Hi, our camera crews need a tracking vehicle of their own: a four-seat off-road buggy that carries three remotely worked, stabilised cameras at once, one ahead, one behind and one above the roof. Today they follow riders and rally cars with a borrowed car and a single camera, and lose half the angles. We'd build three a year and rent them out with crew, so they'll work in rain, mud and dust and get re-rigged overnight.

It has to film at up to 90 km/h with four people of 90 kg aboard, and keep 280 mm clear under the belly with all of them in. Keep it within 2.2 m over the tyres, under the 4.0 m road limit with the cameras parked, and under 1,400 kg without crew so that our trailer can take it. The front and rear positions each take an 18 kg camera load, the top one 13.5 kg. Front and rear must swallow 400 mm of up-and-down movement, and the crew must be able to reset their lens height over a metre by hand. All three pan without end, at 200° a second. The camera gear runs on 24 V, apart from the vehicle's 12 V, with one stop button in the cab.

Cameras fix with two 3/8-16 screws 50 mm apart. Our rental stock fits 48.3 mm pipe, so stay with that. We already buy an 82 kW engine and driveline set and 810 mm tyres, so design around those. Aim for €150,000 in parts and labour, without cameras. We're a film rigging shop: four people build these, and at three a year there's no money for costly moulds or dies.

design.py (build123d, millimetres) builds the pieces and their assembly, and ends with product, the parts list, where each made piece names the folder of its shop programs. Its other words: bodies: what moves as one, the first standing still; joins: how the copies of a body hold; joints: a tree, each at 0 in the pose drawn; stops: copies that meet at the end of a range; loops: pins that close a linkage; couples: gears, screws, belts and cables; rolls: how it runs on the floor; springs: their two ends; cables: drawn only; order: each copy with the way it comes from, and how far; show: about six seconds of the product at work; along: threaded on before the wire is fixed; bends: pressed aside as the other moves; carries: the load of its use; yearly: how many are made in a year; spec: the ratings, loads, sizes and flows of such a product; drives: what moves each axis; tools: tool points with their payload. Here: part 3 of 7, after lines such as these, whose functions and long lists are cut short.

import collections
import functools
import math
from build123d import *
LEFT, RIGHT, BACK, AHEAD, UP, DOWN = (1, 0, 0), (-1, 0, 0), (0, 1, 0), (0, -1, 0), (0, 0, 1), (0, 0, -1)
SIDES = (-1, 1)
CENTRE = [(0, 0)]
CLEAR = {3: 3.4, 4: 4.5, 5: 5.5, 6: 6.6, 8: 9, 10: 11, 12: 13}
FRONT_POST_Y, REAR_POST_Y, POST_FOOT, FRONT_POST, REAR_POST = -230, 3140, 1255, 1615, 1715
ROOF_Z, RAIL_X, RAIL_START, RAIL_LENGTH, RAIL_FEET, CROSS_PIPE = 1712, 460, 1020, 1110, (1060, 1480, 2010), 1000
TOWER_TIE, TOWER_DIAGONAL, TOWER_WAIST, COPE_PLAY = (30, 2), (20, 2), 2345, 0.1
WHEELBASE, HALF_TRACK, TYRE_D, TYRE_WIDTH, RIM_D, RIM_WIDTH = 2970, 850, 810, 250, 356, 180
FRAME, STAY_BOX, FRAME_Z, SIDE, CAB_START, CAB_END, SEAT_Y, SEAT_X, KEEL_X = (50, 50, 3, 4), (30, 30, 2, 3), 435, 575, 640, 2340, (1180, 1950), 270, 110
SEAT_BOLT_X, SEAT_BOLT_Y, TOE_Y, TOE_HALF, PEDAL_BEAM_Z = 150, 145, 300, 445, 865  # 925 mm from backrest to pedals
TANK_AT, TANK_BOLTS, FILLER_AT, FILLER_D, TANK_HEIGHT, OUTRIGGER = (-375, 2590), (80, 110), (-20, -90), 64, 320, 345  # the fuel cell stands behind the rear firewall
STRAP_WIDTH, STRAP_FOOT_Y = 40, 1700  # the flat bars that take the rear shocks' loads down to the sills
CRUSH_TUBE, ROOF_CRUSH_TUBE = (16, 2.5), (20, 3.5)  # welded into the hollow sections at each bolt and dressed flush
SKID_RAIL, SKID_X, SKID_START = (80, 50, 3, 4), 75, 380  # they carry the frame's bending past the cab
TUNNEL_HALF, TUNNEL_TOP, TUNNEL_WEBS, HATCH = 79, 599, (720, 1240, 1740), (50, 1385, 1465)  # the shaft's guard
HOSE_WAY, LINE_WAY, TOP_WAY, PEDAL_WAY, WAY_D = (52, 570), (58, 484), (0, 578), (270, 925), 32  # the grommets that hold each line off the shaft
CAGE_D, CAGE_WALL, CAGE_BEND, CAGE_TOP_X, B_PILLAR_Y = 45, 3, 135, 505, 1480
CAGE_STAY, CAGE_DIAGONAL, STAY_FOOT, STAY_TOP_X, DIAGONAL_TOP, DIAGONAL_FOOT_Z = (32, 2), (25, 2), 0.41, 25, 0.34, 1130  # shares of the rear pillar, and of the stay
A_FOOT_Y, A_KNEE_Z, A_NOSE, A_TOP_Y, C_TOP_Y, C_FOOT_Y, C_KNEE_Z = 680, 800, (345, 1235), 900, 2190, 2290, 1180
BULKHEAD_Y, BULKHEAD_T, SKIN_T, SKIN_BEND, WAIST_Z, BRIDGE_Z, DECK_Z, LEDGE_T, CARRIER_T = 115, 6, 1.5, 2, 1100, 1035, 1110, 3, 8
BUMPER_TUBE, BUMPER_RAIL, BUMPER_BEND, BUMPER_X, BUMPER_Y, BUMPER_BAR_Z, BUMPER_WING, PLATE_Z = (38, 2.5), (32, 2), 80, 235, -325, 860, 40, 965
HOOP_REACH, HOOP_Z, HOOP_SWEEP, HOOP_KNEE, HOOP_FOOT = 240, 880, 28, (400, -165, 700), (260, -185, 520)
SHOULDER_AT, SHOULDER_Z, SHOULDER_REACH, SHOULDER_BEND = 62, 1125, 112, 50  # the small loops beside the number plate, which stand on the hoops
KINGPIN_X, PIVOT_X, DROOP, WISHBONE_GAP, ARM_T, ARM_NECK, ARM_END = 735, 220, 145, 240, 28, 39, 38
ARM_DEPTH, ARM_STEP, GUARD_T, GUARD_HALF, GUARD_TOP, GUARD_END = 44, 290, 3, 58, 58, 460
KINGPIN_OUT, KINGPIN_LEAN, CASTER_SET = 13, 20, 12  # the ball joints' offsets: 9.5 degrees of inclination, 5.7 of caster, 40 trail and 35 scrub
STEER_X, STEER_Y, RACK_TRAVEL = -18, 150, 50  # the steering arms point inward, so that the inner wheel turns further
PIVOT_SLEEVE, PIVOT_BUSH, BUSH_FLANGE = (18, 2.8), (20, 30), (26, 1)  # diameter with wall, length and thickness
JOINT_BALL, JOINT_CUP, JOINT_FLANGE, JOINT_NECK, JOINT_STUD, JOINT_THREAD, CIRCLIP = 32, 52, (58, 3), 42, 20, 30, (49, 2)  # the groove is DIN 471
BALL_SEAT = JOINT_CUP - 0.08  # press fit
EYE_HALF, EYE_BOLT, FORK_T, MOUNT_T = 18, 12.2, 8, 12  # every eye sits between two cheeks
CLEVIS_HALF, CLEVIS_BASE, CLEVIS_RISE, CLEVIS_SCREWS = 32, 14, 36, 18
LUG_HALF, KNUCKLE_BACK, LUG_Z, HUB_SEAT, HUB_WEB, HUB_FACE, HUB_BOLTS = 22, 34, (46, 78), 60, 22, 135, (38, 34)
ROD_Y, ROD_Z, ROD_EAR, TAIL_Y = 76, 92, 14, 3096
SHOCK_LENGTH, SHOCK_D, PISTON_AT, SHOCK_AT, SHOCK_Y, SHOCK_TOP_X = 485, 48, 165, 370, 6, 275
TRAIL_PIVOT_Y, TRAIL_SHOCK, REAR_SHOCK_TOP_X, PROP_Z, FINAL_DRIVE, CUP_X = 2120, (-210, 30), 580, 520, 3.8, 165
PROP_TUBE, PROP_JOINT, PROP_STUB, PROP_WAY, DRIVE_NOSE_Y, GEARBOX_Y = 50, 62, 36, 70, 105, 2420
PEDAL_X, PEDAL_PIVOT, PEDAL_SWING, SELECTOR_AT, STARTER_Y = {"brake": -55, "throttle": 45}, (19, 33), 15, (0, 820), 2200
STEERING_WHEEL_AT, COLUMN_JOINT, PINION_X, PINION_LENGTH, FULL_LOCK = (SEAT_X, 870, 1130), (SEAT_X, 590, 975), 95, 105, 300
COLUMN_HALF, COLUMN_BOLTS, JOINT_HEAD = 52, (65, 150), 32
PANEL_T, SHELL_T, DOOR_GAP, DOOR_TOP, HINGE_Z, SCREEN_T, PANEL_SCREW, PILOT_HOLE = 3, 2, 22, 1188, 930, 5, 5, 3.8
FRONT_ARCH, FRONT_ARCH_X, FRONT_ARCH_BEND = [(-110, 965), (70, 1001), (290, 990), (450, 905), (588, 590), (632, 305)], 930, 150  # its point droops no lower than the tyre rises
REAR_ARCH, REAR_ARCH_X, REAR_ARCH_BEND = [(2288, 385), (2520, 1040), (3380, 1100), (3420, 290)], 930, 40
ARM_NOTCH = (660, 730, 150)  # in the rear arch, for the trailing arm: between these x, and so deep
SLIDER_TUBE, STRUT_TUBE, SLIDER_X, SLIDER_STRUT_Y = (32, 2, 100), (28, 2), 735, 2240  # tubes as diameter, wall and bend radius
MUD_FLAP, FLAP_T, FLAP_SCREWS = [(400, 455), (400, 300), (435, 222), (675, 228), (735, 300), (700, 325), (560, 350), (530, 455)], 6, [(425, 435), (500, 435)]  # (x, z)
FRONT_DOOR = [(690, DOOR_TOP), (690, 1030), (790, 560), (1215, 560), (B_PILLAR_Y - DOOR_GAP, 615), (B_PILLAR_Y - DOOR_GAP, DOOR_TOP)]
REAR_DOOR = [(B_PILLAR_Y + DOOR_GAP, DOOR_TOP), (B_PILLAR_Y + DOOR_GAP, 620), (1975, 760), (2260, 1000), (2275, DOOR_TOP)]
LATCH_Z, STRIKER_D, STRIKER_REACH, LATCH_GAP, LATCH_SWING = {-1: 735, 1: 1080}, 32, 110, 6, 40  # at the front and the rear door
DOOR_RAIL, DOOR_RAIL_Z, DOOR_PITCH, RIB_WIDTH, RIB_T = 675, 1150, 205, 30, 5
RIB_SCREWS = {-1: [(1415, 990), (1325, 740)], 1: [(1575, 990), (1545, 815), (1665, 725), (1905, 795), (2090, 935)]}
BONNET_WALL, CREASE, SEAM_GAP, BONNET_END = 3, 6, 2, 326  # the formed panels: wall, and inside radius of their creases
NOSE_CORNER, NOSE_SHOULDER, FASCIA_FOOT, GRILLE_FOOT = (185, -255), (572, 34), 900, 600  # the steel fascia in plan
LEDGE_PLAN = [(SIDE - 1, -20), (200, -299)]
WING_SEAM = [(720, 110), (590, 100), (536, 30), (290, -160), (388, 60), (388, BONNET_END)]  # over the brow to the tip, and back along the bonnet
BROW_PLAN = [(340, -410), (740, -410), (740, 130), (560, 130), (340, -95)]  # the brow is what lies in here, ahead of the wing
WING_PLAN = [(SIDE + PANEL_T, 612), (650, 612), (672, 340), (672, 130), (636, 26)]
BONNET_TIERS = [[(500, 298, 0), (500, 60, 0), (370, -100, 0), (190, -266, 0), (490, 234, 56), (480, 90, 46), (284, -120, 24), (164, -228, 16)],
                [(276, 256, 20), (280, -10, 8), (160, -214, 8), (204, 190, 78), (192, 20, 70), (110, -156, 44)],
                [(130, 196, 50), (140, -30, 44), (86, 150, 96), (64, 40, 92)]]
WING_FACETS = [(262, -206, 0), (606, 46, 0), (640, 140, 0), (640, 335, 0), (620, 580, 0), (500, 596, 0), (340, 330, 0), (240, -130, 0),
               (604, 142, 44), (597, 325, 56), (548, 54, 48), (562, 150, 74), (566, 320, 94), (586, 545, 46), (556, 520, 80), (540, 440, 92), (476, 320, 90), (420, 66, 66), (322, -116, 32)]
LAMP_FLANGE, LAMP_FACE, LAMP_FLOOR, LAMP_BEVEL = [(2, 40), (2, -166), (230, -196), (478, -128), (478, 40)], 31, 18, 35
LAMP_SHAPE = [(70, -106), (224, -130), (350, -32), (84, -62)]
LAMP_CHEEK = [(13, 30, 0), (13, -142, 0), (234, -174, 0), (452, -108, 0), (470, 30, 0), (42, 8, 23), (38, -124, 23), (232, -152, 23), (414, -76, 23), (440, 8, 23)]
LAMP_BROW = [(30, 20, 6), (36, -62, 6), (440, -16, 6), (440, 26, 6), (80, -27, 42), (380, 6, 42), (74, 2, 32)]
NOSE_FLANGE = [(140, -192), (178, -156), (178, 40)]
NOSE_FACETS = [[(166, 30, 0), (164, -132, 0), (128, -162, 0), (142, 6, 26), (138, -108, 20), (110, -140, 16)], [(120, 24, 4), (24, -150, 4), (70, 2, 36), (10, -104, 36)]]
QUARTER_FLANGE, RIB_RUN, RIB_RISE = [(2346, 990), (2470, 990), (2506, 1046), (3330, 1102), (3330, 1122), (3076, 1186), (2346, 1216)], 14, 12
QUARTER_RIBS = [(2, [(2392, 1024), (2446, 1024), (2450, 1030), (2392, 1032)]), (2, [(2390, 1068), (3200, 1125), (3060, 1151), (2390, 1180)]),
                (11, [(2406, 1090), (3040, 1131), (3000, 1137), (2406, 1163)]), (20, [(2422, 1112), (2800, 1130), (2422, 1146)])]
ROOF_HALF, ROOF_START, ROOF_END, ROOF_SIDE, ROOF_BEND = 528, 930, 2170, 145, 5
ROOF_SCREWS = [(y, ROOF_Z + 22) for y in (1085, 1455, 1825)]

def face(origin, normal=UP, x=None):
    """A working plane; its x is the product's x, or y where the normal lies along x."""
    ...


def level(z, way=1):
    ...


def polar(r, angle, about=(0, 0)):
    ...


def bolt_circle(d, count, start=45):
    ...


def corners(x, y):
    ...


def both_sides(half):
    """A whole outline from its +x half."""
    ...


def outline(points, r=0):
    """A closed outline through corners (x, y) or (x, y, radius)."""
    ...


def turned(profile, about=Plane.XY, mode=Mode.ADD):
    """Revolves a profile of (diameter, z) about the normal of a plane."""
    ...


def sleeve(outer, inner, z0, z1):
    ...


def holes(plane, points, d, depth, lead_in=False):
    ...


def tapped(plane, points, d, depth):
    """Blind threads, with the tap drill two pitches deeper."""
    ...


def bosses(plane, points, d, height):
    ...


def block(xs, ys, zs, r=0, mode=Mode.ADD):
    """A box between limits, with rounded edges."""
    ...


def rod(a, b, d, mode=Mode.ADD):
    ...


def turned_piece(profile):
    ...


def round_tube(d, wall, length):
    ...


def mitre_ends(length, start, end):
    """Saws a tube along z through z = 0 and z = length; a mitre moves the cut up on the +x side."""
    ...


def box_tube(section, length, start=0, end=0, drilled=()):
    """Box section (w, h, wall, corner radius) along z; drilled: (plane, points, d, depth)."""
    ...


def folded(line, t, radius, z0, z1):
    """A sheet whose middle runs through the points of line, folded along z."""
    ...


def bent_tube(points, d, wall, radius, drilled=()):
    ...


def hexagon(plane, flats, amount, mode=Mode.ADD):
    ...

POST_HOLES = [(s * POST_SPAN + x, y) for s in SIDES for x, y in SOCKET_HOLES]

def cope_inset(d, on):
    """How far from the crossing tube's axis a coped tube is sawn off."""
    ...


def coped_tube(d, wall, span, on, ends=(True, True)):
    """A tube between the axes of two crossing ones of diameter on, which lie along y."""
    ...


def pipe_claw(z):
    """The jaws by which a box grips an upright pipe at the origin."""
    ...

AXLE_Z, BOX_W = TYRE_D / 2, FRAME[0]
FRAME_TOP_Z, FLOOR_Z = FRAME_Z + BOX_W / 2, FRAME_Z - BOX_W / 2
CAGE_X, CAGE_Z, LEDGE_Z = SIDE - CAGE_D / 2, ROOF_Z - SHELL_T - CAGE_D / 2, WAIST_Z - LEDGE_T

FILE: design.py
DRIVE_Z, ARM_LENGTH = AXLE_Z + DROOP, math.hypot(KINGPIN_X - PIVOT_X, DROOP)
ARM_WAY = Vector(KINGPIN_X - PIVOT_X, 0, -DROOP).normalized()
CARRIER_HALF, FORK_HALF = HUB_BOLTS[0] + 12, EYE_HALF + FORK_T
TRAIL_X = KINGPIN_X - LUG_HALF - ARM_T / 2
RACK_X, RACK_Z = PIVOT_X + STEER_X, DRIVE_Z + LUG_Z[0] + 15
KNUCKLE_BALLS = {t: Vector(KINGPIN_OUT - t * KINGPIN_LEAN, t * CASTER_SET, t * WISHBONE_GAP / 2) for t in SIDES}  # lower and upper
ARM_PIVOTS = {t: Vector(PIVOT_X + at.X, 0, DRIVE_Z + at.Z) for t, at in KNUCKLE_BALLS.items()}
FRONT_CLEVIS = Plane(ARM_PIVOTS[1] + ARM_WAY * SHOCK_AT + (0, SHOCK_Y, 0), ARM_WAY, ARM_WAY.cross(Vector(BACK))).offset(ARM_T / 2)
REAR_CLEVIS = Plane((TRAIL_X - ARM_T / 2, WHEELBASE + TRAIL_SHOCK[0], AXLE_Z + TRAIL_SHOCK[1]), UP, RIGHT)


def shock_top(clevis, x):
    foot = clevis.offset(CLEVIS_RISE).origin
    return Vector(x, foot.Y, foot.Z + math.sqrt(SHOCK_LENGTH ** 2 - (x - foot.X) ** 2))


def a_pillar_y(z):
    return A_FOOT_Y + (A_NOSE[0] - A_FOOT_Y) * (z - A_KNEE_Z) / (A_NOSE[1] - A_KNEE_Z)


def sided(s, p):
    x, y, z = p
    return Vector(s * x, y, z)


def flank(s, x):
    """A plane on side s that looks outward, and what turns (y, z) into its coordinates."""
    return face((s * x, 0, 0), (s, 0, 0)), lambda points: [(y, s * z) for y, z in points]


FRONT_SHOCK_TOP, REAR_SHOCK_TOP = shock_top(FRONT_CLEVIS, SHOCK_TOP_X), shock_top(REAR_CLEVIS, REAR_SHOCK_TOP_X)
SILL_SCREWS = [(y, FRAME_Z) for y in (780, 1480, 2190)]
POST_SCREWS = [(B_PILLAR_Y, z) for z in (700, 850, 1000, 1150)]
HOOP_SCREWS = [(A_FOOT_Y, 600), (a_pillar_y(1020), 1020), (C_FOOT_Y, 650), (C_FOOT_Y, 950)]
QUARTER_SCREWS, DECK_SCREWS = [(y, DECK_Z) for y in (2400, 2620, 2900)], (2480, 3000)
SCREEN_RISE = Vector(0, A_TOP_Y - A_NOSE[0], CAGE_Z - A_NOSE[1])
SCREEN = face(Vector(0, *A_NOSE), Vector(LEFT).cross(SCREEN_RISE)).offset(CAGE_D / 2)
SCREEN_SCREWS = [(CAGE_X + (CAGE_TOP_X - CAGE_X) * k, SCREEN_RISE.length * k) for k in (0.28, 0.56, 0.84)]
SEAT_BOLTS, FRONT_DRIVE_BOLTS, ENGINE_BOLTS = corners(SEAT_BOLT_X, SEAT_BOLT_Y), (-60, 60), (2480, 2900)
SEAT_MEMBERS, SEAT_HOLES = [y + t * SEAT_BOLT_Y for y in SEAT_Y for t in SIDES], [s * SEAT_X + t * SEAT_BOLT_X for s in SIDES for t in SIDES]
CENTRE_BEARING_Y, CENTRE_BOLTS, PEDAL_BOLTS = SEAT_MEMBERS[1], both_sides([(32, 0)]), both_sides([(140, 0)])
FILLER = Vector(*TANK_AT) + Vector(*FILLER_AT)
RACK_BOLTS, FLOOR_BOLTS = [(s * 70, RACK_Z + 42) for s in SIDES], both_sides([(100, 0)])
FLOOR_LOADS = [("Rig battery", SEAT_Y[0]), ("Starter battery", STARTER_Y)]  # under the right seats
BONNET_SCREWS, WING_SCREWS = both_sides([(100, 313), (290, 313), (50, -287), (290, -216), (390, -141), (564, -18)]), [(638, 70), (660, 140), (660, 320), (652, 450), (640, 590)]
LAMP_FLANGE_SCREWS, NOSE_PANEL_SCREWS = [(30, -159), (230, -186), (466, -120)], both_sides([(110, -181)])
QUARTER_FLANGE_SCREWS = [(2360, 1001), (2360, 1203), (2740, 1190), (3070, 1175), (3280, 1117)]
CONSOLE, CONSOLE_SCREWS, ROOF_GLAND = face((-270, 510, 1250)), [(-90, 0), (90, 0)], (-310, 1400)
FASCIA = both_sides([NOSE_SHOULDER, NOSE_CORNER])[::-1]
NOSE_SEAT = face((0, NOSE_CORNER[1] - SKIN_T / 2, LEDGE_Z), AHEAD)
PEDAL_BOX, SELECTOR = face((SEAT_X, TOE_Y + SKIN_T / 2 + BOX_W, PEDAL_BEAM_Z), DOWN, RIGHT), face((*SELECTOR_AT, TUNNEL_TOP + SKIN_T / 2))

COLUMN = face(COLUMN_JOINT, Vector(STEERING_WHEEL_AT) - COLUMN_JOINT)
COLUMN_HOLES = [tuple(COLUMN.offset(z).origin)[1:] for z in COLUMN_BOLTS]
DASH_BAR = a_pillar_y(WAIST_Z - 10), WAIST_Z - 10
TUNNEL_WAYS, HATCH_SCREWS = [*both_sides([HOSE_WAY, LINE_WAY]), TOP_WAY], [(s * (HATCH[0] + 14), y) for s in SIDES for y in HATCH[1:]]
FOOTWELL = both_sides([(BOX_W - SIDE, CAB_START - 0.3), (-TOE_HALF, TOE_Y)])
TAB_SCREW = [(375, 1000)]
SELECTOR_SCREWS, CLIP_REACH = corners(20, 46), 16
TUNNEL_CLIPS = [face((-TUNNEL_HALF - SKIN_T / 2, y, 530), RIGHT, UP) for y in (860, 760)]
LAMP_SCREWS, LAMP_PLUG, SCREEN_WING_SCREWS = [(110, -86), (226, -84)], (270, -67), [(170, 0), (540, 0)]


def hoop(s):
    return [sided(s, p) for p in ((CAGE_X, A_FOOT_Y, FRAME_TOP_Z), (CAGE_X, A_FOOT_Y, A_KNEE_Z), (CAGE_X, *A_NOSE), (CAGE_TOP_X, A_TOP_Y, CAGE_Z),
                                  (CAGE_TOP_X, C_TOP_Y, CAGE_Z), (CAGE_X, C_FOOT_Y, C_KNEE_Z), (CAGE_X, C_FOOT_Y, FRAME_TOP_Z))]


def screen_side(s):
    """The plane that touches a windscreen pillar's outer side; its x runs up the pillar."""
    foot, top = hoop(s)[2:4]
    return Plane(foot, top - foot, (top - foot).cross(SCREEN.z_dir) * s).offset(CAGE_D / 2)


def hoop_clips():
    """Where the rig's feed is clipped to the right hoop; y runs along the tube."""
    foot, top = hoop(-1)[2:4]
    pillar = Plane(foot + (top - foot) * 0.7, SCREEN.z_dir.cross(top - foot), -SCREEN.z_dir)
    return [at.offset(CAGE_D / 2) for at in (pillar, face((-CAGE_TOP_X, 1180, CAGE_Z), DOWN, RIGHT))]


def bumper_leg(s):
    return [sided(s, p) for p in ((BUMPER_X, BUMPER_Y, POST_FOOT - CARRIER_T), (BUMPER_X, BUMPER_Y, 790), (KEEL_X, BUMPER_Y + 40, 520), (KEEL_X, -BULKHEAD_Y - BULKHEAD_T, 520))]


def lamp_seat(s):
    """The fascia's slanted face on side s; x runs to the vehicle's left."""
    a, b = (Vector(s * x, y, LEDGE_Z) for x, y in (NOSE_CORNER, NOSE_SHOULDER))
    return Plane(a, (b - a) * s, ((b - a) * s).cross(Vector(UP))).offset(SKIN_T / 2)


def flipped(s, points):
    return [(s * p[0], *p[1:]) for p in points]


def box_side(d, depth, stations):
    """Holes in the +x wall of a frame tube."""
    return face((BOX_W / 2, 0, 0), LEFT), [(0, z) for z in stations], d, depth


def make_sill():
    stations = [y - CAB_START for y, _ in SILL_SCREWS]
    return box_tube(FRAME, CAB_END - CAB_START, drilled=[box_side(PANEL_SCREW, FRAME[2], stations)])


def cross_tube(bolts):
    half = SIDE - BOX_W
    return box_tube(FRAME, 2 * half, drilled=[box_side(CRUSH_TUBE[0], BOX_W, [half + x for x in bolts])] if bolts else [])


def make_end_member():
    return cross_tube([])


def make_cross_member():
    return cross_tube(SEAT_HOLES)


def make_bearing_member():
    return cross_tube(SEAT_HOLES + [x for x, _ in CENTRE_BOLTS])


FOOTWELL_FLARE = math.atan((FOOTWELL[1][0] - FOOTWELL[0][0]) / (FOOTWELL[0][1] - TOE_Y))
PEDAL_BEAM_HALF = TOE_HALF + BOX_W / 2 * math.tan(FOOTWELL_FLARE) - (SKIN_BEND + SKIN_T / 2) * math.tan(math.pi / 4 - FOOTWELL_FLARE / 2)  # it ends where the bends begin


def make_pedal_beam():
    mitre = math.degrees(FOOTWELL_FLARE)
    return box_tube(FRAME, 2 * PEDAL_BEAM_HALF, -mitre, mitre, [box_side(CRUSH_TUBE[0], BOX_W, [PEDAL_BEAM_HALF + SEAT_X + x for x, _ in PEDAL_BOLTS])])


def make_tank_outrigger():
    return box_tube(FRAME, OUTRIGGER, drilled=[box_side(CRUSH_TUBE[0], BOX_W, [s * TANK_BOLTS[0] - TANK_AT[0] - KEEL_X - BOX_W / 2 for s in SIDES])])


def make_front_keel():
    return box_tube(FRAME, CAB_START + BULKHEAD_Y, drilled=[box_side(CRUSH_TUBE[0], BOX_W, [y + BULKHEAD_Y for y in FRONT_DRIVE_BOLTS])])


def make_rear_keel():
    return box_tube(FRAME, TAIL_Y - CAB_END, drilled=[box_side(CRUSH_TUBE[0], BOX_W, [y - CAB_END for y in ENGINE_BOLTS])])


def make_crush_tube():
    return round_tube(*CRUSH_TUBE, BOX_W)


def make_roof_crush_tube():
    return round_tube(*ROOF_CRUSH_TUBE, CAGE_D)


def make_skid_rail():
    return box_tube(SKID_RAIL, CAB_END - 20 - SKID_START - SKID_RAIL[0], -45, 45)


def make_door_post():
    return box_tube(FRAME, DOOR_TOP - 14 - FRAME_TOP_Z, drilled=[box_side(PANEL_SCREW, FRAME[2], [z - FRAME_TOP_Z for _, z in POST_SCREWS])])


def make_slider_post():
    return box_tube(FRAME, round(SLIDER_STRUT.Z) + 30 - FRAME_TOP_Z)


TUNNEL = [(s * TUNNEL_HALF, z) for s in SIDES for z in (TUNNEL_TOP, FRAME_TOP_Z)[::s]]


def make_tunnel():
    """Guards the propeller shaft and the hoses; y is up and z runs forward. The centre bearing goes in through its hatch."""
    with BuildPart() as tunnel:
        folded(TUNNEL, SKIN_T, SKIN_BEND, SKIN_T + 10 - CAB_END, -TOE_Y - SKIN_T / 2)
        top = face((0, SELECTOR.origin.Z, 0), BACK)
        holes(top, [SELECTOR_AT], 34, SKIN_T)
        holes(top, [(SELECTOR_AT[0] + x, SELECTOR_AT[1] + y) for x, y in SELECTOR_SCREWS] + HATCH_SCREWS, PILOT_HOLE, SKIN_T)
        extrude(top * outline(oblong(*HATCH), 8), SKIN_T, dir=AHEAD, mode=Mode.SUBTRACT)
        for at in TUNNEL_CLIPS:
            holes(face((at.origin.X, at.origin.Z, -at.origin.Y), RIGHT), CENTRE, PILOT_HOLE, SKIN_T)
    return tunnel.part


def make_tunnel_hatch():
    half, start, end = HATCH
    return plate(oblong(half + 24, start - 14, end + 14), SKIN_T, drilled=[(HATCH_SCREWS, CLEAR[5])])


def make_tunnel_web():
    half = TUNNEL_HALF - SKIN_T / 2
    return plate(oblong(half, FLOOR_Z, TUNNEL_TOP - SKIN_T / 2), SKIN_T, SKIN_BEND + 1, drilled=[([(0, PROP_Z)], PROP_WAY), (TUNNEL_WAYS, WAY_D)])


def cage_hoop(s):
    outside, on = flank(s, SIDE)
    return bent_tube(hoop(s), CAGE_D, CAGE_WALL, CAGE_BEND, [(outside, on(HOOP_SCREWS), PANEL_SCREW, 4), (SCREEN, [(s * x, y) for x, y in SCREEN_SCREWS], PANEL_SCREW, 4),
                                                             (screen_side(s), SCREEN_WING_SCREWS, PANEL_SCREW, 4), *[(at, CENTRE, PANEL_SCREW, 4) for at in hoop_clips() if s < 0]])


def make_left_hoop():
    return cage_hoop(1)


def make_right_hoop():
    return cage_hoop(-1)


def make_roof_bar():
    with BuildPart() as bar:
        add(coped_tube(CAGE_D, CAGE_WALL, 2 * CAGE_TOP_X, CAGE_D + COPE_PLAY))
        holes(face((CAGE_D / 2, 0, CAGE_TOP_X), LEFT), [(0, s * RAIL_X) for s in SIDES], ROOF_CRUSH_TUBE[0], CAGE_D)
    return bar.part


def make_waist_bar():
    return coped_tube(CAGE_D, CAGE_WALL, 2 * CAGE_X, CAGE_D + COPE_PLAY)


def cage_stay(s):
    """From a rear pillar to the middle of the last roof bar. Each end: a point on the tube that it meets, that tube's direction and its diameter."""
    top, knee = hoop(s)[4:6]
    return (knee + (top - knee) * STAY_FOOT, (top - knee).normalized(), CAGE_D), (Vector(s * STAY_TOP_X, RAIL_FEET[-1], CAGE_Z), Vector(LEFT), CAGE_D)


def cage_diagonal():
    """Across the cab, from the right stay down to the left pillar."""
    (foot, *_), (top, *_) = cage_stay(-1)
    return (foot + (top - foot) * DIAGONAL_TOP, (top - foot).normalized(), CAGE_STAY[0]), (Vector(CAGE_X, C_FOOT_Y, DIAGONAL_FOOT_Z), Vector(UP), CAGE_D)


def stay_plane(ends):
    (start, axis, _), (end, *_) = ends
    return Plane(start, axis.cross(end - start), end - start)


def saddles(ends):
    """A stay's ends in its own coordinates."""
    local = stay_plane(ends).to_local_coords
    return [(local(at), local(at + axis) - local(at), d + COPE_PLAY / 4) for at, axis, d in ends]


def saddled_tube(section, ends):
    with BuildPart() as tube:
        add(round_tube(*section, (ends[1][0] - ends[0][0]).length))
        for at, axis, d in saddles(ends):
            rod(at - axis * 2 * d, at + axis * 2 * d, d, Mode.SUBTRACT)
    return tube.part


def make_left_cage_stay():
    return saddled_tube(CAGE_STAY, cage_stay(1))


def make_right_cage_stay():
    return saddled_tube(CAGE_STAY, cage_stay(-1))


def make_cage_diagonal():
    return saddled_tube(CAGE_DIAGONAL, cage_diagonal())


B_PILLAR = Vector(CAGE_TOP_X - SIDE + BOX_W / 2, 0, CAGE_Z - FRAME_TOP_Z)


def make_middle_pillar():
    with BuildPart() as pillar:
        add(Pos(0, 0, -10) * coped_tube(CAGE_D, CAGE_WALL, B_PILLAR.length + 10, CAGE_D + COPE_PLAY, (False, True)))
        mitre_ends(B_PILLAR.length, math.degrees(math.atan(B_PILLAR.X / B_PILLAR.Z)), 0)
    return pillar.part


def plate(points, t, r=10, windows=(), drilled=()):
    """A flat piece with windows (outline, radius) and holes (points, d)."""
    with BuildPart() as sheet:
        with BuildSketch():
            add(outline(points, r))
            for window in windows:
                add(outline(*window), mode=Mode.SUBTRACT)
        extrude(amount=t)
        for at, d in drilled:
            holes(level(t), at, d, t)
    return sheet.part


def oblong(half, low, high):
    return both_sides([(half, low), (half, high)])


def make_floor():
    bolts = [(x, y) for x in SEAT_HOLES for y in SEAT_MEMBERS] + [(x, CENTRE_BEARING_Y) for x, _ in CENTRE_BOLTS]
    return plate(both_sides([(TOE_HALF + 6, TOE_Y - 6), (SIDE - BOX_W + 10, CAB_START + 10, 3), (SIDE - 10, CAB_START + 10), (SIDE - 10, CAB_END - 10)]), SKIN_T,
                 drilled=[(bolts, 22), ([(x - SEAT_X, y) for _, y in FLOOR_LOADS for x, _ in FLOOR_BOLTS], CLEAR[8])])


def make_front_firewall():
    """The toe board with the footwells' side walls."""
    with BuildPart() as wall:
        folded(FOOTWELL, SKIN_T, SKIN_BEND, FLOOR_Z, LEDGE_Z)
        for end, corner in (FOOTWELL[:2], FOOTWELL[:1:-1]):  # the side walls pass under the dash bar
            with Locations(Plane((*corner, DASH_BAR[1] - CAGE_D), Vector(*end) - Vector(*corner)).location * Pos(70, 0)):
                Box(400, 10, 100, align=(Align.MIN, Align.CENTER, Align.MIN), mode=Mode.SUBTRACT)
        front = face((0, TOE_Y - SKIN_T / 2, 0), AHEAD)
        holes(front, [(0, PROP_Z)], PROP_WAY, SKIN_T)
        holes(front, [*TUNNEL_WAYS, PEDAL_WAY], WAY_D, SKIN_T)
        holes(front, [(SEAT_X + x, PEDAL_BEAM_Z) for x, _ in PEDAL_BOLTS], 22, SKIN_T)
        holes(GAITER, CENTRE, GAITER_D, SKIN_T)
        for s in SIDES:
            block((s * KEEL_X - BOX_W / 2, s * KEEL_X + BOX_W / 2), (0, CAB_START), (FLOOR_Z, FRAME_TOP_Z), mode=Mode.SUBTRACT)
    return wall.part


def make_rear_firewall():
    return plate(oblong(SIDE - BOX_W, FRAME_TOP_Z, DECK_Z + CAGE_D / 2), SKIN_T, 0, drilled=[([(0, PROP_Z)], PROP_WAY), (TUNNEL_WAYS, WAY_D)])


def make_column_bracket():
    """Two reach back from the bar under the dash, and the steering column is bolted between them."""
    (y, z), (low, high) = DASH_BAR, COLUMN_HOLES
    return plate([(y - 36, z, 0), (y - 30, z - 44), (low[0] + 6, low[1] - 24), (high[0] + 26, high[1] - 10), (high[0] + 14, high[1] + 24), (y + 36, z, 0)], BULKHEAD_T,
                 drilled=[([DASH_BAR], CAGE_D + COPE_PLAY), (COLUMN_HOLES, CLEAR[8])])


def strap(on_post, on_beam):
    """A flat diagonal from an upright tube to a level one; its ends flare for longer seams."""
    a, b = Vector(*on_post), Vector(*on_beam)
    along = (b - a).normalized()
    across = Vector(UP).cross(along)
    up, back = Vector(0, math.copysign(55, across.Y)), Vector(math.copysign(48, across.X), 0)
    edges = [[(a + up * s, 0), (a + along * 110 + across * s * STRAP_WIDTH / 2, 100), (b - along * 110 + across * s * STRAP_WIDTH / 2, 100), (b + back * s, 0)] for s in SIDES]
    return plate([(p.X, p.Y, r) for p, r in edges[0] + edges[1][::-1]], FORK_T)


def make_deck_tie():
    return strap((C_FOOT_Y + CAGE_D / 2, FRAME_TOP_Z + 65), (REAR_SHOCK_TOP.Y - FORK_HALF - 54, DECK_Z - CAGE_D / 2))


def make_side_brace():
    return strap((C_FOOT_Y - CAGE_D / 2, DECK_Z - 130), (STRAP_FOOT_Y, FRAME_TOP_Z))


def make_striker_boss():
    with BuildPart() as boss:
        rod((0, 0, cope_inset(STRIKER_D, CAGE_D + COPE_PLAY)), (0, 0, STRIKER_REACH), STRIKER_D)
        rod((0, -CAGE_D, 0), (0, CAGE_D, 0), CAGE_D + COPE_PLAY, Mode.SUBTRACT)
        tapped(level(STRIKER_REACH), CENTRE, 12, 22)
    return boss.part


def make_panel_tab():
    (y, z), = TAB_SCREW
    return plate([(y - 80, LEDGE_Z, 0), (y - 14, z - 16), (y + 16, z - 16), (y + 16, LEDGE_Z, 0)], BULKHEAD_T, drilled=[(TAB_SCREW, PANEL_SCREW)])


WISHBONE_PIVOTS = both_sides([(at.X, at.Z) for at in ARM_PIVOTS.values()])
BULKHEAD_SIDE = [(ARM_PIVOTS[-1].X + 26, FLOOR_Z - 6), (ARM_PIVOTS[1].X + 26, 720)]
SHOCK_KEYHOLES = both_sides([(FRONT_SHOCK_TOP.X, FRONT_SHOCK_TOP.Z)]), 30  # for the tools on the shocks' upper bolts


def make_nose_bulkhead():
    return plate(both_sides([*BULKHEAD_SIDE, (350, 900), (350, LEDGE_Z, 0)]), BULKHEAD_T, 20,
                 [(oblong(170, 740, 980), 20), (oblong(150, 565, 695), 20)], [(WISHBONE_PIVOTS, 12.3), (both_sides([(200, 860)]), CLEAR[8]), SHOCK_KEYHOLES])


def make_shock_bulkhead():
    notch = KEEL_X + BOX_W / 2
    return plate(both_sides([(notch, FRAME_TOP_Z, 0), (notch, BULKHEAD_SIDE[0][1], 0), *BULKHEAD_SIDE, (330, 930), (330, LEDGE_Z, 0)]), BULKHEAD_T, 20,
                 [(oblong(170, 740, 980), 20)], [(WISHBONE_PIVOTS, 12.3), (RACK_BOLTS, CLEAR[10]), ([(0, PROP_Z)], PROP_WAY), SHOCK_KEYHOLES])


def make_tail_bulkhead():
    top = POST_FOOT - CARRIER_T
    return plate(both_sides([(PIVOT_X + 30, FLOOR_Z - 8), (PIVOT_X + 30, 760), (SIDE, DECK_Z - 40), (SIDE, DECK_Z + 32), (300, DECK_Z + 32), (250, top, 0)]), BULKHEAD_T, 8,
                 [(both_sides([(150, 690), (440, 1060)]), 30), (oblong(170, 1150, 1210), 20)], [([(s * PIVOT_X, DRIVE_Z + t * ROD_Z) for s in SIDES for t in SIDES], 12.3), ([(0, PROP_Z)], PROP_WAY)])


def make_tail_gusset():
    return plate([(0, 0, 0), (0, -190, 0), (20, -190), (105, -20), (105, 0, 0)], BULKHEAD_T)


def make_deck_rail():
    with BuildPart() as rail:
        add(coped_tube(CAGE_D, CAGE_WALL, TAIL_Y - C_FOOT_Y, CAGE_D + COPE_PLAY, (True, False)))
        holes(face((CAGE_D / 2, 0, -C_FOOT_Y), LEFT), [(0, y) for y, _ in QUARTER_SCREWS], PANEL_SCREW, CAGE_D)
        holes(face((0, CAGE_D / 2, -C_FOOT_Y), BACK), [(0, -y) for y in DECK_SCREWS], PANEL_SCREW, 4)
    return rail.part


def make_shock_hanger():
    """One of the two cheeks under a deck rail, about the rail's axis; the shock points at that axis."""
    x, z = REAR_SHOCK_TOP.X - CAGE_X, REAR_SHOCK_TOP.Z - DECK_Z
    return plate([(-34, -9, 2), (-34, -60), (x - 22, z - 22), (x + 26, z - 22), (22, -75), (22, -9, 0)], FORK_T, 18, drilled=[([(x, z)], 12.3), (CENTRE, CAGE_D + COPE_PLAY)])


def make_shock_bridge():
    return plate(oblong(52, -BULKHEAD_Y, BULKHEAD_Y), MOUNT_T, 0)


def make_shock_lug():
    """Two hang from each bridge, with the shock's upper eye between them."""
    rise = BRIDGE_Z - FRONT_SHOCK_TOP.Z
    return plate([(-48, rise, 0), (-16, -20), (16, -20), (32, rise, 0)], FORK_T, 14, drilled=[(CENTRE, 12.3)])


ROD_PAD_HALF, ROD_WEB_X = ROD_Z + 22, -44


def make_rod_pad():
    """The second cheek of the radius rods' inner eyes; its web ties it to the tail bulkhead."""
    inner = ROD_WEB_X - FORK_T
    return plate([(inner, -ROD_PAD_HALF), (22, -ROD_PAD_HALF), (22, ROD_PAD_HALF), (inner, ROD_PAD_HALF)], FORK_T, drilled=[([(0, s * ROD_Z) for s in SIDES], 12.3)])


def make_rod_web():
    return plate(oblong(EYE_HALF, 10 - ROD_PAD_HALF, ROD_PAD_HALF - 10), FORK_T, 0)


def make_flap_hanger():
    return plate([(405, 415), (520, 415), (520, 455), (405, 455)], CARRIER_T, 4, drilled=[(FLAP_SCREWS, PANEL_SCREW)])


def make_mud_flap():
    return plate(MUD_FLAP, FLAP_T, drilled=[(FLAP_SCREWS, CLEAR[5])])


TRAIL_BOSS = sleeve(40, 0, 0, TRAIL_X - JOINT_NECK - SIDE)


def make_trailing_arm_boss():
    with BuildPart() as boss:
        turned(TRAIL_BOSS)
        tapped(level(TRAIL_X - JOINT_NECK - SIDE), CENTRE, JOINT_STUD, JOINT_THREAD + 4)
    return boss.part


def make_post_carrier():
    return plate(oblong(262, -122, 72), CARRIER_T, drilled=[(POST_HOLES, 8)])


def make_carrier_stay():
    return box_tube(STAY_BOX, A_NOSE[0] - 5 - SKIN_T / 2 - FRONT_POST_Y + 50)


def bumper_tube(s):
    return bent_tube(bumper_leg(s), *BUMPER_TUBE, BUMPER_BEND, [(face((s * BUMPER_X, BUMPER_Y - BUMPER_TUBE[0] / 2, PLATE_Z), AHEAD), CENTRE, PANEL_SCREW, 4)])


def make_left_bumper_leg():
    return bumper_tube(1)


def make_right_bumper_leg():
    return bumper_tube(-1)


def make_bumper_rail():
    return coped_tube(*BUMPER_RAIL, 2 * BUMPER_X, BUMPER_TUBE[0])


def make_bumper_wing():
    return coped_tube(*BUMPER_RAIL, BUMPER_WING, BUMPER_TUBE[0], (True, False))


def wing_roots(s):
    """Where a hoop's two ends meet its bumper leg: z runs outward from the leg, and y along it."""
    out = sided(s, (*polar(1, HOOP_SWEEP), 0))
    return Plane((s * BUMPER_X, BUMPER_Y, HOOP_Z), Vector(UP).cross(out), out), Plane((s * KEEL_X, *HOOP_FOOT[1:]), UP, (s, 0, 0))


def bumper_hoop(s):
    top, foot = wing_roots(s)
    return [top.offset(BUMPER_WING).origin, top.offset(HOOP_REACH).origin, sided(s, HOOP_KNEE), sided(s, HOOP_FOOT), foot.offset(BUMPER_WING).origin]


def make_bumper_hoop():
    return bent_tube(bumper_hoop(-1), *BUMPER_RAIL, BUMPER_BEND)


def make_left_bumper_hoop():
    return bent_tube(bumper_hoop(1), *BUMPER_RAIL, BUMPER_BEND)


def shoulder_roots(s):
    """Where a shoulder meets the bumper leg, and the hoop."""
    hoop_top = wing_roots(s)[0].offset(SHOULDER_AT)
    return Plane((s * BUMPER_X, BUMPER_Y, SHOULDER_Z), BACK, (s, 0, 0)), Plane(hoop_top.origin, hoop_top.x_dir, UP)


def bumper_shoulder(s):
    top, foot = shoulder_roots(s)
    return [top.offset(BUMPER_WING).origin, top.offset(SHOULDER_REACH).origin, foot.offset(2 * BUMPER_WING).origin, foot.offset(BUMPER_WING).origin]


def make_left_bumper_shoulder():
    return bent_tube(bumper_shoulder(1), *BUMPER_RAIL, SHOULDER_BEND)


def make_right_bumper_shoulder():
    return bent_tube(bumper_shoulder(-1), *BUMPER_RAIL, SHOULDER_BEND)


def make_shoulder_foot():
    return coped_tube(*BUMPER_RAIL, BUMPER_WING, BUMPER_RAIL[0] + COPE_PLAY, (True, False))


def make_bumper_plate():
    """Lies on the slanting part of both bumper legs; y runs up from their lower bends."""
    return plate(both_sides([(KEEL_X + 34, 55), (BUMPER_X - 4, 250)]), SKIN_T, windows=[(oblong(70, 170, 200), 12)])


def make_tube_plug():
    bore = SLIDER_TUBE[0] - 2 * SLIDER_TUBE[1]
    ribs = [p for z in (-14, -10, -6) for p in ((bore - 1, z), (bore + 0.1, z + 2), (bore + 0.1, z + 3), (bore - 1, z + 3))]  # 0.5 over the bore as sold
    return turned_piece([(0, -14), *ribs, (bore - 1, 0), (SLIDER_TUBE[0], 0), (SLIDER_TUBE[0], 2), (22, 5), (0, 5)])


def make_bonnet_frame():
    return plate(both_sides([(SIDE - 1, A_NOSE[0] + 20), *LEDGE_PLAN]), LEDGE_T, 12,
                 [(both_sides([(350, -90), (490, 20), (490, 90)]), 30), (oblong(490, 150, 280), 30), (both_sides([(170, -230), (280, -145)]), 20)], [(BONNET_SCREWS, PANEL_SCREW)])


DASH = [(A_NOSE[0] - 5, WAIST_Z), (A_NOSE[0] - 5, CONSOLE.origin.Z - SKIN_T / 2), (610, CONSOLE.origin.Z - SKIN_T / 2), (660, 1085)]
DASH_SLOPE = Vector(0, *DASH[2]) - Vector(0, *DASH[3])
DASH_CLIP = face(Vector(CONSOLE.origin.X + CLIP_REACH, *DASH[3]) + DASH_SLOPE * 0.45, DASH_SLOPE.cross(Vector(LEFT))).offset(SKIN_T / 2)


def make_dash():
    with BuildPart() as dash:
        folded(DASH, SKIN_T, SKIN_BEND, -SIDE + BOX_W + 5, SIDE - BOX_W - 5)
        holes(face((CONSOLE.origin.Y, CONSOLE.origin.Z, CONSOLE.origin.X), BACK, UP), CONSOLE_SCREWS, CLEAR[8], SKIN_T)
        holes(Plane(Plane.YZ.location.inverse() * DASH_CLIP.location), CENTRE, PILOT_HOLE, SKIN_T)
    return dash.part


def make_fascia():
    """The grille, and the backing of the nose panel and the lamp housings."""
    with BuildPart() as fascia:
        folded(FASCIA, SKIN_T, SKIN_BEND, GRILLE_FOOT, LEDGE_Z)
        for s in SIDES:
            block((s * (NOSE_CORNER[0] - 10), s * 600), (-300, 60), (500, FASCIA_FOOT), mode=Mode.SUBTRACT)
            extrude(lamp_seat(s) * outline(flipped(s, [LAMP_FLANGE[2], (LAMP_FLANGE[2][0], -220), (500, -220), (500, -122)])), SKIN_T, both=True, mode=Mode.SUBTRACT)
            holes(lamp_seat(s), flipped(s, LAMP_FLANGE_SCREWS), PILOT_HOLE, SKIN_T)
            holes(lamp_seat(s), flipped(s, [LAMP_PLUG]), 24, SKIN_T)
        holes(NOSE_SEAT, NOSE_PANEL_SCREWS, PILOT_HOLE, SKIN_T)
        with BuildSketch(face((0, NOSE_CORNER[1], 755), AHEAD)):
            with GridLocations(160, 48, 2, 6):
                SlotOverall(140, 24)
        extrude(amount=SKIN_T, both=True, mode=Mode.SUBTRACT)
    return fascia.part


# ---- Bodywork ----
def faceted(points, radius):
    """The convex body on the given corners, grown so that its creases have the radius."""
    with BuildPart() as body:
        ConvexPolyhedron(points)
        offset(amount=radius, kind=Kind.ARC)
    return body.part


def relief(bodies, flange, skin):
    """A forming tool's shape with a skin on it: faceted bodies on a flat flange."""
    with BuildPart() as shape:
        extrude(level(skin) * outline(flange, 8), 25 + skin, dir=DOWN)
        for points in bodies:
            add(faceted([(x, y, z or -CREASE) for x, y, z in points], CREASE + skin))
    return shape.part


def formed(shape, *sizes):
    """The sheet that is drawn over a relief."""
    add(shape(*sizes, BONNET_WALL))
    add(shape(*sizes, 0), mode=Mode.SUBTRACT)


@functools.cache
def nose_relief(skin):
    """Bonnet, brows and wings are formed over one tool."""
    return relief([*map(both_sides, BONNET_TIERS), *[flipped(s, WING_FACETS) for s in SIDES]], both_sides(WING_PLAN[1:] + LEDGE_PLAN[1:]), skin)


def beside_wings():
    with BuildSketch() as plan:
        add(outline(both_sides([(WING_SEAM[0][0], -400), *WING_SEAM]), 10))
        offset(amount=-SEAM_GAP)
    return plan.sketch


def bonnet_plan():
    with BuildSketch() as plan:
        add(beside_wings())
        for s in SIDES:
            add(outline(flipped(s, [(x - SEAM_GAP, y) for x, y in BROW_PLAN])[::s]), mode=Mode.SUBTRACT)
    return plan.sketch


def brow_plan(s):
    with BuildSketch() as plan:
        add(beside_wings())
        add(outline(flipped(s, BROW_PLAN)[::s]), mode=Mode.INTERSECT)
    return plan.sketch


def wing_plan(s):
    """Its tail passes the dash and lies against the side panel."""
    x = SIDE + PANEL_T + 1
    return outline(flipped(s, [*WING_SEAM, (x, BONNET_END), (x, 700), (WING_SEAM[0][0], 700)]), 10)


def nose_shell(plan):
    with BuildPart() as shell:
        formed(nose_relief)
        extrude(plan, 200, both=True, mode=Mode.INTERSECT)
        holes(level(BONNET_WALL), BONNET_SCREWS + both_sides(WING_SCREWS), 6, BONNET_WALL)
    return shell.part


def make_bonnet():
    return nose_shell(bonnet_plan())


def make_left_brow():
    return nose_shell(brow_plan(1))


def make_right_brow():
    return nose_shell(brow_plan(-1))


def make_left_wing():
    return nose_shell(wing_plan(1))


def make_right_wing():
    return nose_shell(wing_plan(-1))


def make_wing_ledge():
    return plate([(*WING_PLAN[0], 0), *WING_PLAN[1:], (SIDE + PANEL_T, LEDGE_PLAN[0][1] + 3, 0)], LEDGE_T, 8, drilled=[(WING_SCREWS, PILOT_HOLE)])


def lamp_relief(s, skin):
    """A cheek with the lamp's pocket sunk in it, under a brow."""
    with BuildPart() as shape:
        add(relief([flipped(s, LAMP_CHEEK)], flipped(s, LAMP_FLANGE), skin))
        with BuildSketch(level(LAMP_FLOOR - BONNET_WALL + skin)):
            add(outline(flipped(s, LAMP_SHAPE)[::s]))
            offset(amount=2 + (BONNET_WALL - skin) * math.tan(math.radians(LAMP_BEVEL / 2)))
        extrude(amount=LAMP_FACE - LAMP_FLOOR + 2, taper=LAMP_BEVEL - 90, mode=Mode.SUBTRACT)
        add(faceted(flipped(s, LAMP_BROW), CREASE + skin))
    return shape.part


def lamp_housing(s):
    with BuildPart() as housing:
        formed(lamp_relief, s)
        split(bisect_by=Plane.XZ.offset(0.5))  # the ledge closes it from above
        holes(level(BONNET_WALL), flipped(s, LAMP_FLANGE_SCREWS), 6, BONNET_WALL)
        holes(level(LAMP_FLOOR), flipped(s, LAMP_SCREWS), CLEAR[6], BONNET_WALL)
        holes(level(LAMP_FLOOR), flipped(s, [LAMP_PLUG]), 22, BONNET_WALL)
    return housing.part


def make_left_lamp_housing():
    return lamp_housing(1)


def make_right_lamp_housing():
    return lamp_housing(-1)


def nose_panel_relief(skin):
    return relief(map(both_sides, NOSE_FACETS), both_sides(NOSE_FLANGE), skin)


def make_nose_panel():
    with BuildPart() as panel:
        formed(nose_panel_relief)
        split(bisect_by=Plane.XZ.offset(0.5))
        holes(level(BONNET_WALL), NOSE_PANEL_SCREWS, 6, BONNET_WALL)
    return panel.part


def quarter_relief(s, skin):
    ribs = [[(*p, top) for p in edge] + [(y + a, z + b, top - RIB_RISE) for y, z in edge for a, b in bolt_circle(2 * RIB_RUN, 4, 0)] for top, edge in QUARTER_RIBS]
    return relief([flipped(s, points) for points in ribs], flipped(s, QUARTER_FLANGE), skin)


def quarter_moulding(s):
    with BuildPart() as moulding:
        formed(quarter_relief, s)
        holes(level(BONNET_WALL), flipped(s, QUARTER_FLANGE_SCREWS), 6, BONNET_WALL)
    return moulding.part


def make_left_quarter_moulding():
    return quarter_moulding(1)


def make_right_quarter_moulding():
    return quarter_moulding(-1)

def make_side_panel():
    top, y = DOOR_TOP - 14, TRAIL_PIVOT_Y
    notches = [(SLIDER[0].Y, 20, 458), (y, 30, 466), (SLIDER_STRUT_Y, 20, SLIDER_STRUT.Z + 22)]
    edge = [(NOSE_SHOULDER[1] + 4, 975), (290, 973), (440, 892), (576, 588), (604, FLOOR_Z),
            *[(at + s * half, z) for at, half, high in notches for s in SIDES for z in (high, FLOOR_Z)[::s]], (CAB_END - 4, FLOOR_Z), (CAB_END - 4, top)]
    doorways = [(2240, top), (2232, 1015), (1960, 785), (B_PILLAR_Y + 40, 655), (B_PILLAR_Y + 40, top), (B_PILLAR_Y - 40, top), (B_PILLAR_Y - 40, 640), (1210, 585), (810, 585), (715, 1035), (715, top)]
    return plate(edge + doorways + [(440, 1245), (BONNET_END + 12, 1245), (BONNET_END + 12, WAIST_Z, 2), (NOSE_SHOULDER[1] + 4, WAIST_Z)], PANEL_T, 8,
                 drilled=[(SILL_SCREWS + HOOP_SCREWS + POST_SCREWS + TAB_SCREW, 6.5)])


def slots_between(pairs, width):
    with BuildSketch() as slots:
        for a, b in pairs:
            SlotCenterPoint((Vector(*a) + Vector(*b)) / 2, b, width)
    return slots.sketch


def make_quarter_panel():
    return plate([(CAB_END - 2, 545), (2362, 545), (2532, 1024), (3370, 1085), (3370, 1112), (3080, 1185), (2750, 1198), (2695, 1267), (CAB_END - 2, 1316)], PANEL_T, 6,
                 drilled=[(QUARTER_SCREWS, CLEAR[5]), (QUARTER_FLANGE_SCREWS, PILOT_HOLE)])


def front_arch(s):
    width = FRONT_ARCH_X - SIDE - PANEL_T
    with BuildPart() as arch:
        folded(FRONT_ARCH, SHELL_T, FRONT_ARCH_BEND, *sorted((0, s * width)))
        a, b = (Vector(*p) for p in FRONT_ARCH[:2])
        with BuildSketch(Plane(a, b - a, (b - a).cross(Vector(UP)))):
            add(outline([(-1, -s), (160, -s), (40, s * (width - 100)), (-1, s * (width - 40))][::s]))  # it droops to a point at its outer edge
            add(outline([(-1, s * (width - 16)), (40, s * (width + 1)), (-1, s * (width + 1))][::s]))
        extrude(amount=SHELL_T, both=True, mode=Mode.SUBTRACT)
    return arch.part


def make_left_front_arch():
    return front_arch(1)


def make_right_front_arch():
    return front_arch(-1)


def rear_arch(s):
    """Its front face closes the gap down to the sill, and takes the rock slider's screws."""
    inner = SIDE + PANEL_T
    with BuildPart() as arch:
        folded(REAR_ARCH, SHELL_T, REAR_ARCH_BEND, *sorted((s * inner, s * REAR_ARCH_X)))
        for at in SLIDER_SCREWS:
            holes(Plane((at.Y, at.Z, s * at.X), z_dir=(ARCH_OUT.Y, ARCH_OUT.Z, 0)), CENTRE, 6.5, SHELL_T)
        (a, b), (x0, x1, depth) = (Vector(*p) for p in REAR_ARCH[:2]), ARM_NOTCH
        with BuildSketch(Plane(a, b - a, (b - a).cross(Vector(UP)))):
            with Locations((0, s * (x0 + x1) / 2)):
                RectangleRounded(2 * depth, x1 - x0, 15)
        extrude(amount=SHELL_T, both=True, mode=Mode.SUBTRACT)
    return arch.part


def make_rear_arch():
    return rear_arch(-1)


def make_left_rear_arch():
    return rear_arch(1)


ARCH_FOOT, ARCH_RISE = Vector(0, *REAR_ARCH[0]), Vector(0, *REAR_ARCH[1]) - Vector(0, *REAR_ARCH[0])
ARCH_OUT = Vector(LEFT).cross(ARCH_RISE).normalized()
SLIDER = [Vector(SIDE, 950, FRAME_Z), Vector(SLIDER_X, 950, FRAME_Z), Vector(SLIDER_X, 2150, 675),
          *[ARCH_FOOT + ARCH_RISE * k + ARCH_OUT * (SLIDER_TUBE[0] + SHELL_T) / 2 + (x, 0, 0) for x, k in ((SLIDER_X, 0.66), (820, 1))]]
SLIDER_CLIMB = SLIDER[3] - SLIDER[2]
SLIDER_STRUT = SLIDER[2] + SLIDER_CLIMB * (SLIDER_STRUT_Y - SLIDER[2].Y) / SLIDER_CLIMB.Y
SLIDER_SCREWS = [SLIDER[3] + (SLIDER[4] - SLIDER[3]) * k - ARCH_OUT * SLIDER_TUBE[0] / 2 for k in (0.4, 0.8)]


def slider_tube(s):
    """It rises from the sill and runs on up the rear wheel arch."""
    return bent_tube([sided(s, p) for p in SLIDER], *SLIDER_TUBE, [(face(sided(s, at), -ARCH_OUT), CENTRE, PANEL_SCREW, 4) for at in SLIDER_SCREWS])


def make_rock_slider():
    return slider_tube(-1)


def make_left_rock_slider():
    return slider_tube(1)


def make_slider_strut():
    return coped_tube(*STRUT_TUBE, SLIDER_X - SIDE, SLIDER_TUBE[0] + COPE_PLAY, (True, False))


def door_screws(t):
    return [(B_PILLAR_Y + t * (110 + DOOR_PITCH * k), DOOR_RAIL_Z) for k in range(4)]


DOOR_X = SIDE + PANEL_T + 1
LATCH_BACK, LATCH_PIVOT, LATCH_SCREWS = face((DOOR_X - CAGE_X, 0, 42), LEFT), 15, corners(20, 12)


def latch_y(t):
    """Where a latch begins; t is -1 at the front door and 1 at the rear one."""
    return (A_FOOT_Y if t < 0 else C_FOOT_Y) - t * (STRIKER_REACH + LATCH_GAP)


def latch_screws(t):
    return [(latch_y(t) - t * LATCH_BACK.origin.Z + y, LATCH_Z[t] + z) for z, y in LATCH_SCREWS]


def door_skin(edge, t):
    return plate(edge, PANEL_T, 14, drilled=[(door_screws(t) + RIB_SCREWS[t] + latch_screws(t), CLEAR[5])])


def make_front_door():
    return door_skin(FRONT_DOOR, -1)


def make_rear_door():
    return door_skin(REAR_DOOR, 1)


def rib(screws):
    """A strip that stiffens a panel from behind, from screw to screw."""
    with BuildPart() as strip:
        extrude(slots_between(zip(screws, screws[1:]), RIB_WIDTH), RIB_T)
        holes(level(RIB_T), screws, PILOT_HOLE, RIB_T)
    return strip.part


def make_front_door_rib():
    return rib(RIB_SCREWS[-1])


def make_rear_door_rib():
    return rib(RIB_SCREWS[1])


def make_roof_rib():
    return rib(ROOF_SCREWS)


def make_door_rail():
    stations = [(0, y - B_PILLAR_Y - 70) for y, _ in door_screws(1)]
    return box_tube(STAY_BOX, DOOR_RAIL, drilled=[(face((STAY_BOX[0] / 2, 0, 0), LEFT), stations, PILOT_HOLE, STAY_BOX[2])])


def make_hinge_pin():
    with BuildPart() as pin:
        rod((0, 0, -200), (0, 0, 200), 6)
        for s in SIDES:
            rod((0, 0, s * 140.2), (0, 0, s * 200), 14)
            block((-8, 0), (-5, 5), (s * 140.2, s * 200))
    return pin.part


def make_hinge_barrel():
    with BuildPart() as barrel:
        rod((0, 0, -140), (0, 0, 140), 14)
        block((-7, -3), (0, 8), (-140, 140))
        rod((0, 0, -140), (0, 0, 140), 6.1, Mode.SUBTRACT)
    return barrel.part


def make_latch_housing():
    """The striker lies along z, and x runs out to the door's skin. Pawl, second catch and springs are inside"""
    with BuildPart() as housing:
        block((-12, LATCH_BACK.origin.X), (-30, 30), (0, 64), 2)
        block((-12, 6.5), (-6.5, 6.5), (0, 64), mode=Mode.SUBTRACT)
        block((-12, 8.5), (-8.5, 8.5), (20, 64), mode=Mode.SUBTRACT)
        block((-12, LATCH_PIVOT + 8.5), (-10, 30), (4.9, 15.1), mode=Mode.SUBTRACT)
        rod((LATCH_PIVOT, 0, 2), (LATCH_PIVOT, 0, 18), 7)
        holes(LATCH_BACK, LATCH_SCREWS, PANEL_SCREW, 12)
    return housing.part


def make_latch_tongue():
    """The claw: its ramp rides over the striker as the door shuts, and its tail is the handle."""
    with BuildPart() as claw:
        with BuildSketch(level(5)):
            add(outline([(LATCH_PIVOT + 7.5, -7.5, 7), (LATCH_PIVOT + 7.5, 2, 5), (4, 16, 8), (-55, 16, 3), (-55, 9, 3), (-24, 9, 0), (-11, -5, 1), (-6.1, -5, 0), (-6.1, 6.2, 3),
                         (LATCH_PIVOT - 7.5, 6.2, 3), (LATCH_PIVOT - 7.5, -7.5, 7)]))
        extrude(amount=10)
        holes(level(15), [(LATCH_PIVOT, 0)], 7.1, 10)
    return claw.part


def make_striker():
    with BuildPart() as striker:
        turned([(0, -LATCH_GAP - 20), (12, -LATCH_GAP - 20), (12, 23), (16, 23), (16, 30), (0, 30)])
        hexagon(level(30), 8, -5, Mode.SUBTRACT)
    return striker.part


def make_windscreen():
    return plate(both_sides([(CAGE_X + 12, 22), (CAGE_TOP_X + 18, SCREEN_RISE.length + 4)]), SCREEN_T, 20, drilled=[(both_sides(SCREEN_SCREWS), 7.5)])  # room to grow in the sun


def make_screen_wing():
    return plate([(60, 20), (600, 20), (660, -85), (170, -85)], PANEL_T, drilled=[(SCREEN_WING_SCREWS, 6)])


def make_sun_strip():
    return plate(both_sides([(CAGE_TOP_X + 20, SCREEN_RISE.length - 100), (CAGE_TOP_X + 14, SCREEN_RISE.length)]), 1, 16)


ROOF = [(s * ROOF_HALF, z) for s, z in ((-1, ROOF_SIDE), (-1, -SHELL_T / 2), (1, -SHELL_T / 2), (1, ROOF_SIDE))]


def make_roof():
    """y is up and z runs forward."""
    with BuildPart() as roof:
        folded(ROOF, SHELL_T, ROOF_BEND, -ROOF_END, -ROOF_START)
        with BuildSketch(face((0, 0, 0), LEFT, DOWN)):
            for y, run in ((ROOF_START, 140), (ROOF_END, -50)):
                Polygon((y, 25), (y + run, ROOF_SIDE), (y, ROOF_SIDE), align=None)
        extrude(amount=SIDE, both=True, mode=Mode.SUBTRACT)
        holes(face((0, 0, 0), BACK), [(s * RAIL_X, y) for s in SIDES for y in RAIL_FEET], CLEAR[12], SHELL_T)
        holes(face((0, 0, 0), BACK), [ROOF_GLAND], 20, SHELL_T)
        holes(face((ROOF_HALF + SHELL_T / 2, 0, 0), LEFT, DOWN), [(y, z - ROOF_Z) for y, z in ROOF_SCREWS], CLEAR[5], 2 * ROOF_HALF + SHELL_T)  # for both ribs' screws
    return roof.part


def make_grommet():
    return turned_piece([(13, -SHELL_T - 3), (19, -SHELL_T - 3), (23, -SHELL_T), (20, -SHELL_T), (20, 0), (26, 0), (26, 3), (13, 3)])


def make_firewall_grommet():
    return turned_piece([(24, -SKIN_T - 3), (36, -SKIN_T - 3), (36, -SKIN_T), (WAY_D, -SKIN_T), (WAY_D, 0), (38, 0), (38, 3), (24, 3)])


def make_cable_clip():
    with BuildPart() as clip:
        rod((-CLIP_REACH, -6, 8), (-CLIP_REACH, 6, 8), 15.6)
        block((-CLIP_REACH, 7), (-6, 6), (0, 3))
        rod((-CLIP_REACH, -6, 8), (-CLIP_REACH, 6, 8), 12.4, Mode.SUBTRACT)
        holes(level(3), CENTRE, CLEAR[5], 3)
    return clip.part


def make_rear_deck():
    return plate(oblong(SIDE - 2, CAB_END, TAIL_Y - 30), SHELL_T, drilled=[([(s * CAGE_X, y) for s in SIDES for y in DECK_SCREWS], CLEAR[5]), ([(FILLER.X, FILLER.Y)], FILLER_D + 4)])


def make_number_plate():
    return plate(oblong(260, -56, 56), 1, 8, drilled=[(both_sides([(BUMPER_X, 0)]), CLEAR[5])])  # 520 x 112


def headlamp(s):
    """A slanted, pointed unit with three projectors in a sunk bezel; z = 0 is the floor of its pocket."""
    depth = LAMP_FACE - LAMP_FLOOR
    with BuildPart() as lamp:
        with BuildSketch() as shape:
            add(outline(flipped(s, LAMP_SHAPE)[::s], 3))
        extrude(amount=depth)
        with BuildSketch(level(depth)):
            add(shape.sketch)
            offset(amount=-2.5)
        extrude(amount=-3, mode=Mode.SUBTRACT)
        for (x, y), d in (((110, -86), 38), ((162, -87), 50), ((222, -84), 58)):
            turned([(0, -3), (d, -3), (d, 1), (d - 8, 1), (0.6 * d, 5), (0.25 * d, 7), (0, 7)], face((s * x, y, depth)))
        bosses(face((s * LAMP_PLUG[0], LAMP_PLUG[1], 0), DOWN), CENTRE, 20, 14)  # its plug
        holes(face((0, 0, 0), DOWN, RIGHT), flipped(-s, LAMP_SCREWS), 6, 9.5)
    return lamp.part


def make_left_headlamp():
    return headlamp(1)


def make_right_headlamp():
    return headlamp(-1)


WITNESS_X, WITNESS_ARM = -110, [(-62, -22, 0), (-260, -66, -170), (-369, -142, -250), (-425, -197, -330), (-532, -232, -360), (-505, -250, -410)]


def make_witness_camera():
    """A small camera that looks in at the crew, on a jointed arm from the front cross pipe, which lies along z."""
    with BuildPart() as camera:
        pipe_claw(0)
        rod((-42, -12, 0), WITNESS_ARM[0], 16)
        for a, b in zip(WITNESS_ARM, WITNESS_ARM[1:]):
            rod(a, b, 16)
        for x, y, z in WITNESS_ARM:
            ball((x, y, z), 32)
        for x, y, z in WITNESS_ARM[2::2]:
            turned([(0, 0), (10, 0), (10, 26), (34, 26), (34, 38), (0, 38)], face((x, y, z), BACK))  # locking knobs
        x, y, z = WITNESS_ARM[-1]
        rod((x, y, z), (x - 60, y - 30, z - 30), 12)
        block((x - 84, x - 48), (y - 60, y - 12), (z - 72, z - 6), 6)
        bosses(face((x - 50, y - 28, z - 52), LEFT), CENTRE, 26, 12)
    return camera.part


# ---- Suspension ----
ARM_ROOT = BULKHEAD_Y - BUSH_FLANGE[1] - 0.2
CLEVIS_HOLES = both_sides([(CLEVIS_SCREWS, 0)])


def make_wishbone():
    """Its ball joint lies off centre: one way up it is the upper arm, turned over the lower one."""
    with BuildPart() as arm:
        with BuildSketch():
            half = [(240, ARM_NECK, 40), (40, ARM_ROOT, 20), (-18, ARM_ROOT, 3), (-18, 72, 3), (45, 72, 10)]
            end = [(ARM_LENGTH + ARM_END, CASTER_SET + s * ARM_END, ARM_END - 2) for s in SIDES]
            add(outline(end + half + [(x, -y, r) for x, y, r in reversed(half)]))
            add(outline([(68, -72), (235, -10), (235, 10), (68, 72)], 9), mode=Mode.SUBTRACT)
        extrude(amount=ARM_DEPTH / 2, both=True)
        for s in SIDES:
            block((ARM_STEP, 2 * ARM_LENGTH), (-ARM_ROOT, ARM_ROOT), (s * ARM_T / 2, s * ARM_DEPTH), mode=Mode.SUBTRACT)  # thinner inside the wheel
        holes(level(ARM_T / 2), [(SHOCK_AT + x, SHOCK_Y) for x, _ in CLEVIS_HOLES], EYE_BOLT, ARM_T)
        for s in SIDES:
            holes(level(s * ARM_T / 2, s), [(ARM_LENGTH, s * CASTER_SET)], BALL_SEAT, ARM_T, lead_in=True)
            holes(face((0, s * ARM_ROOT, 0), (0, s, 0)), CENTRE, PIVOT_BUSH[0], ARM_ROOT, lead_in=True)
    return arm.part
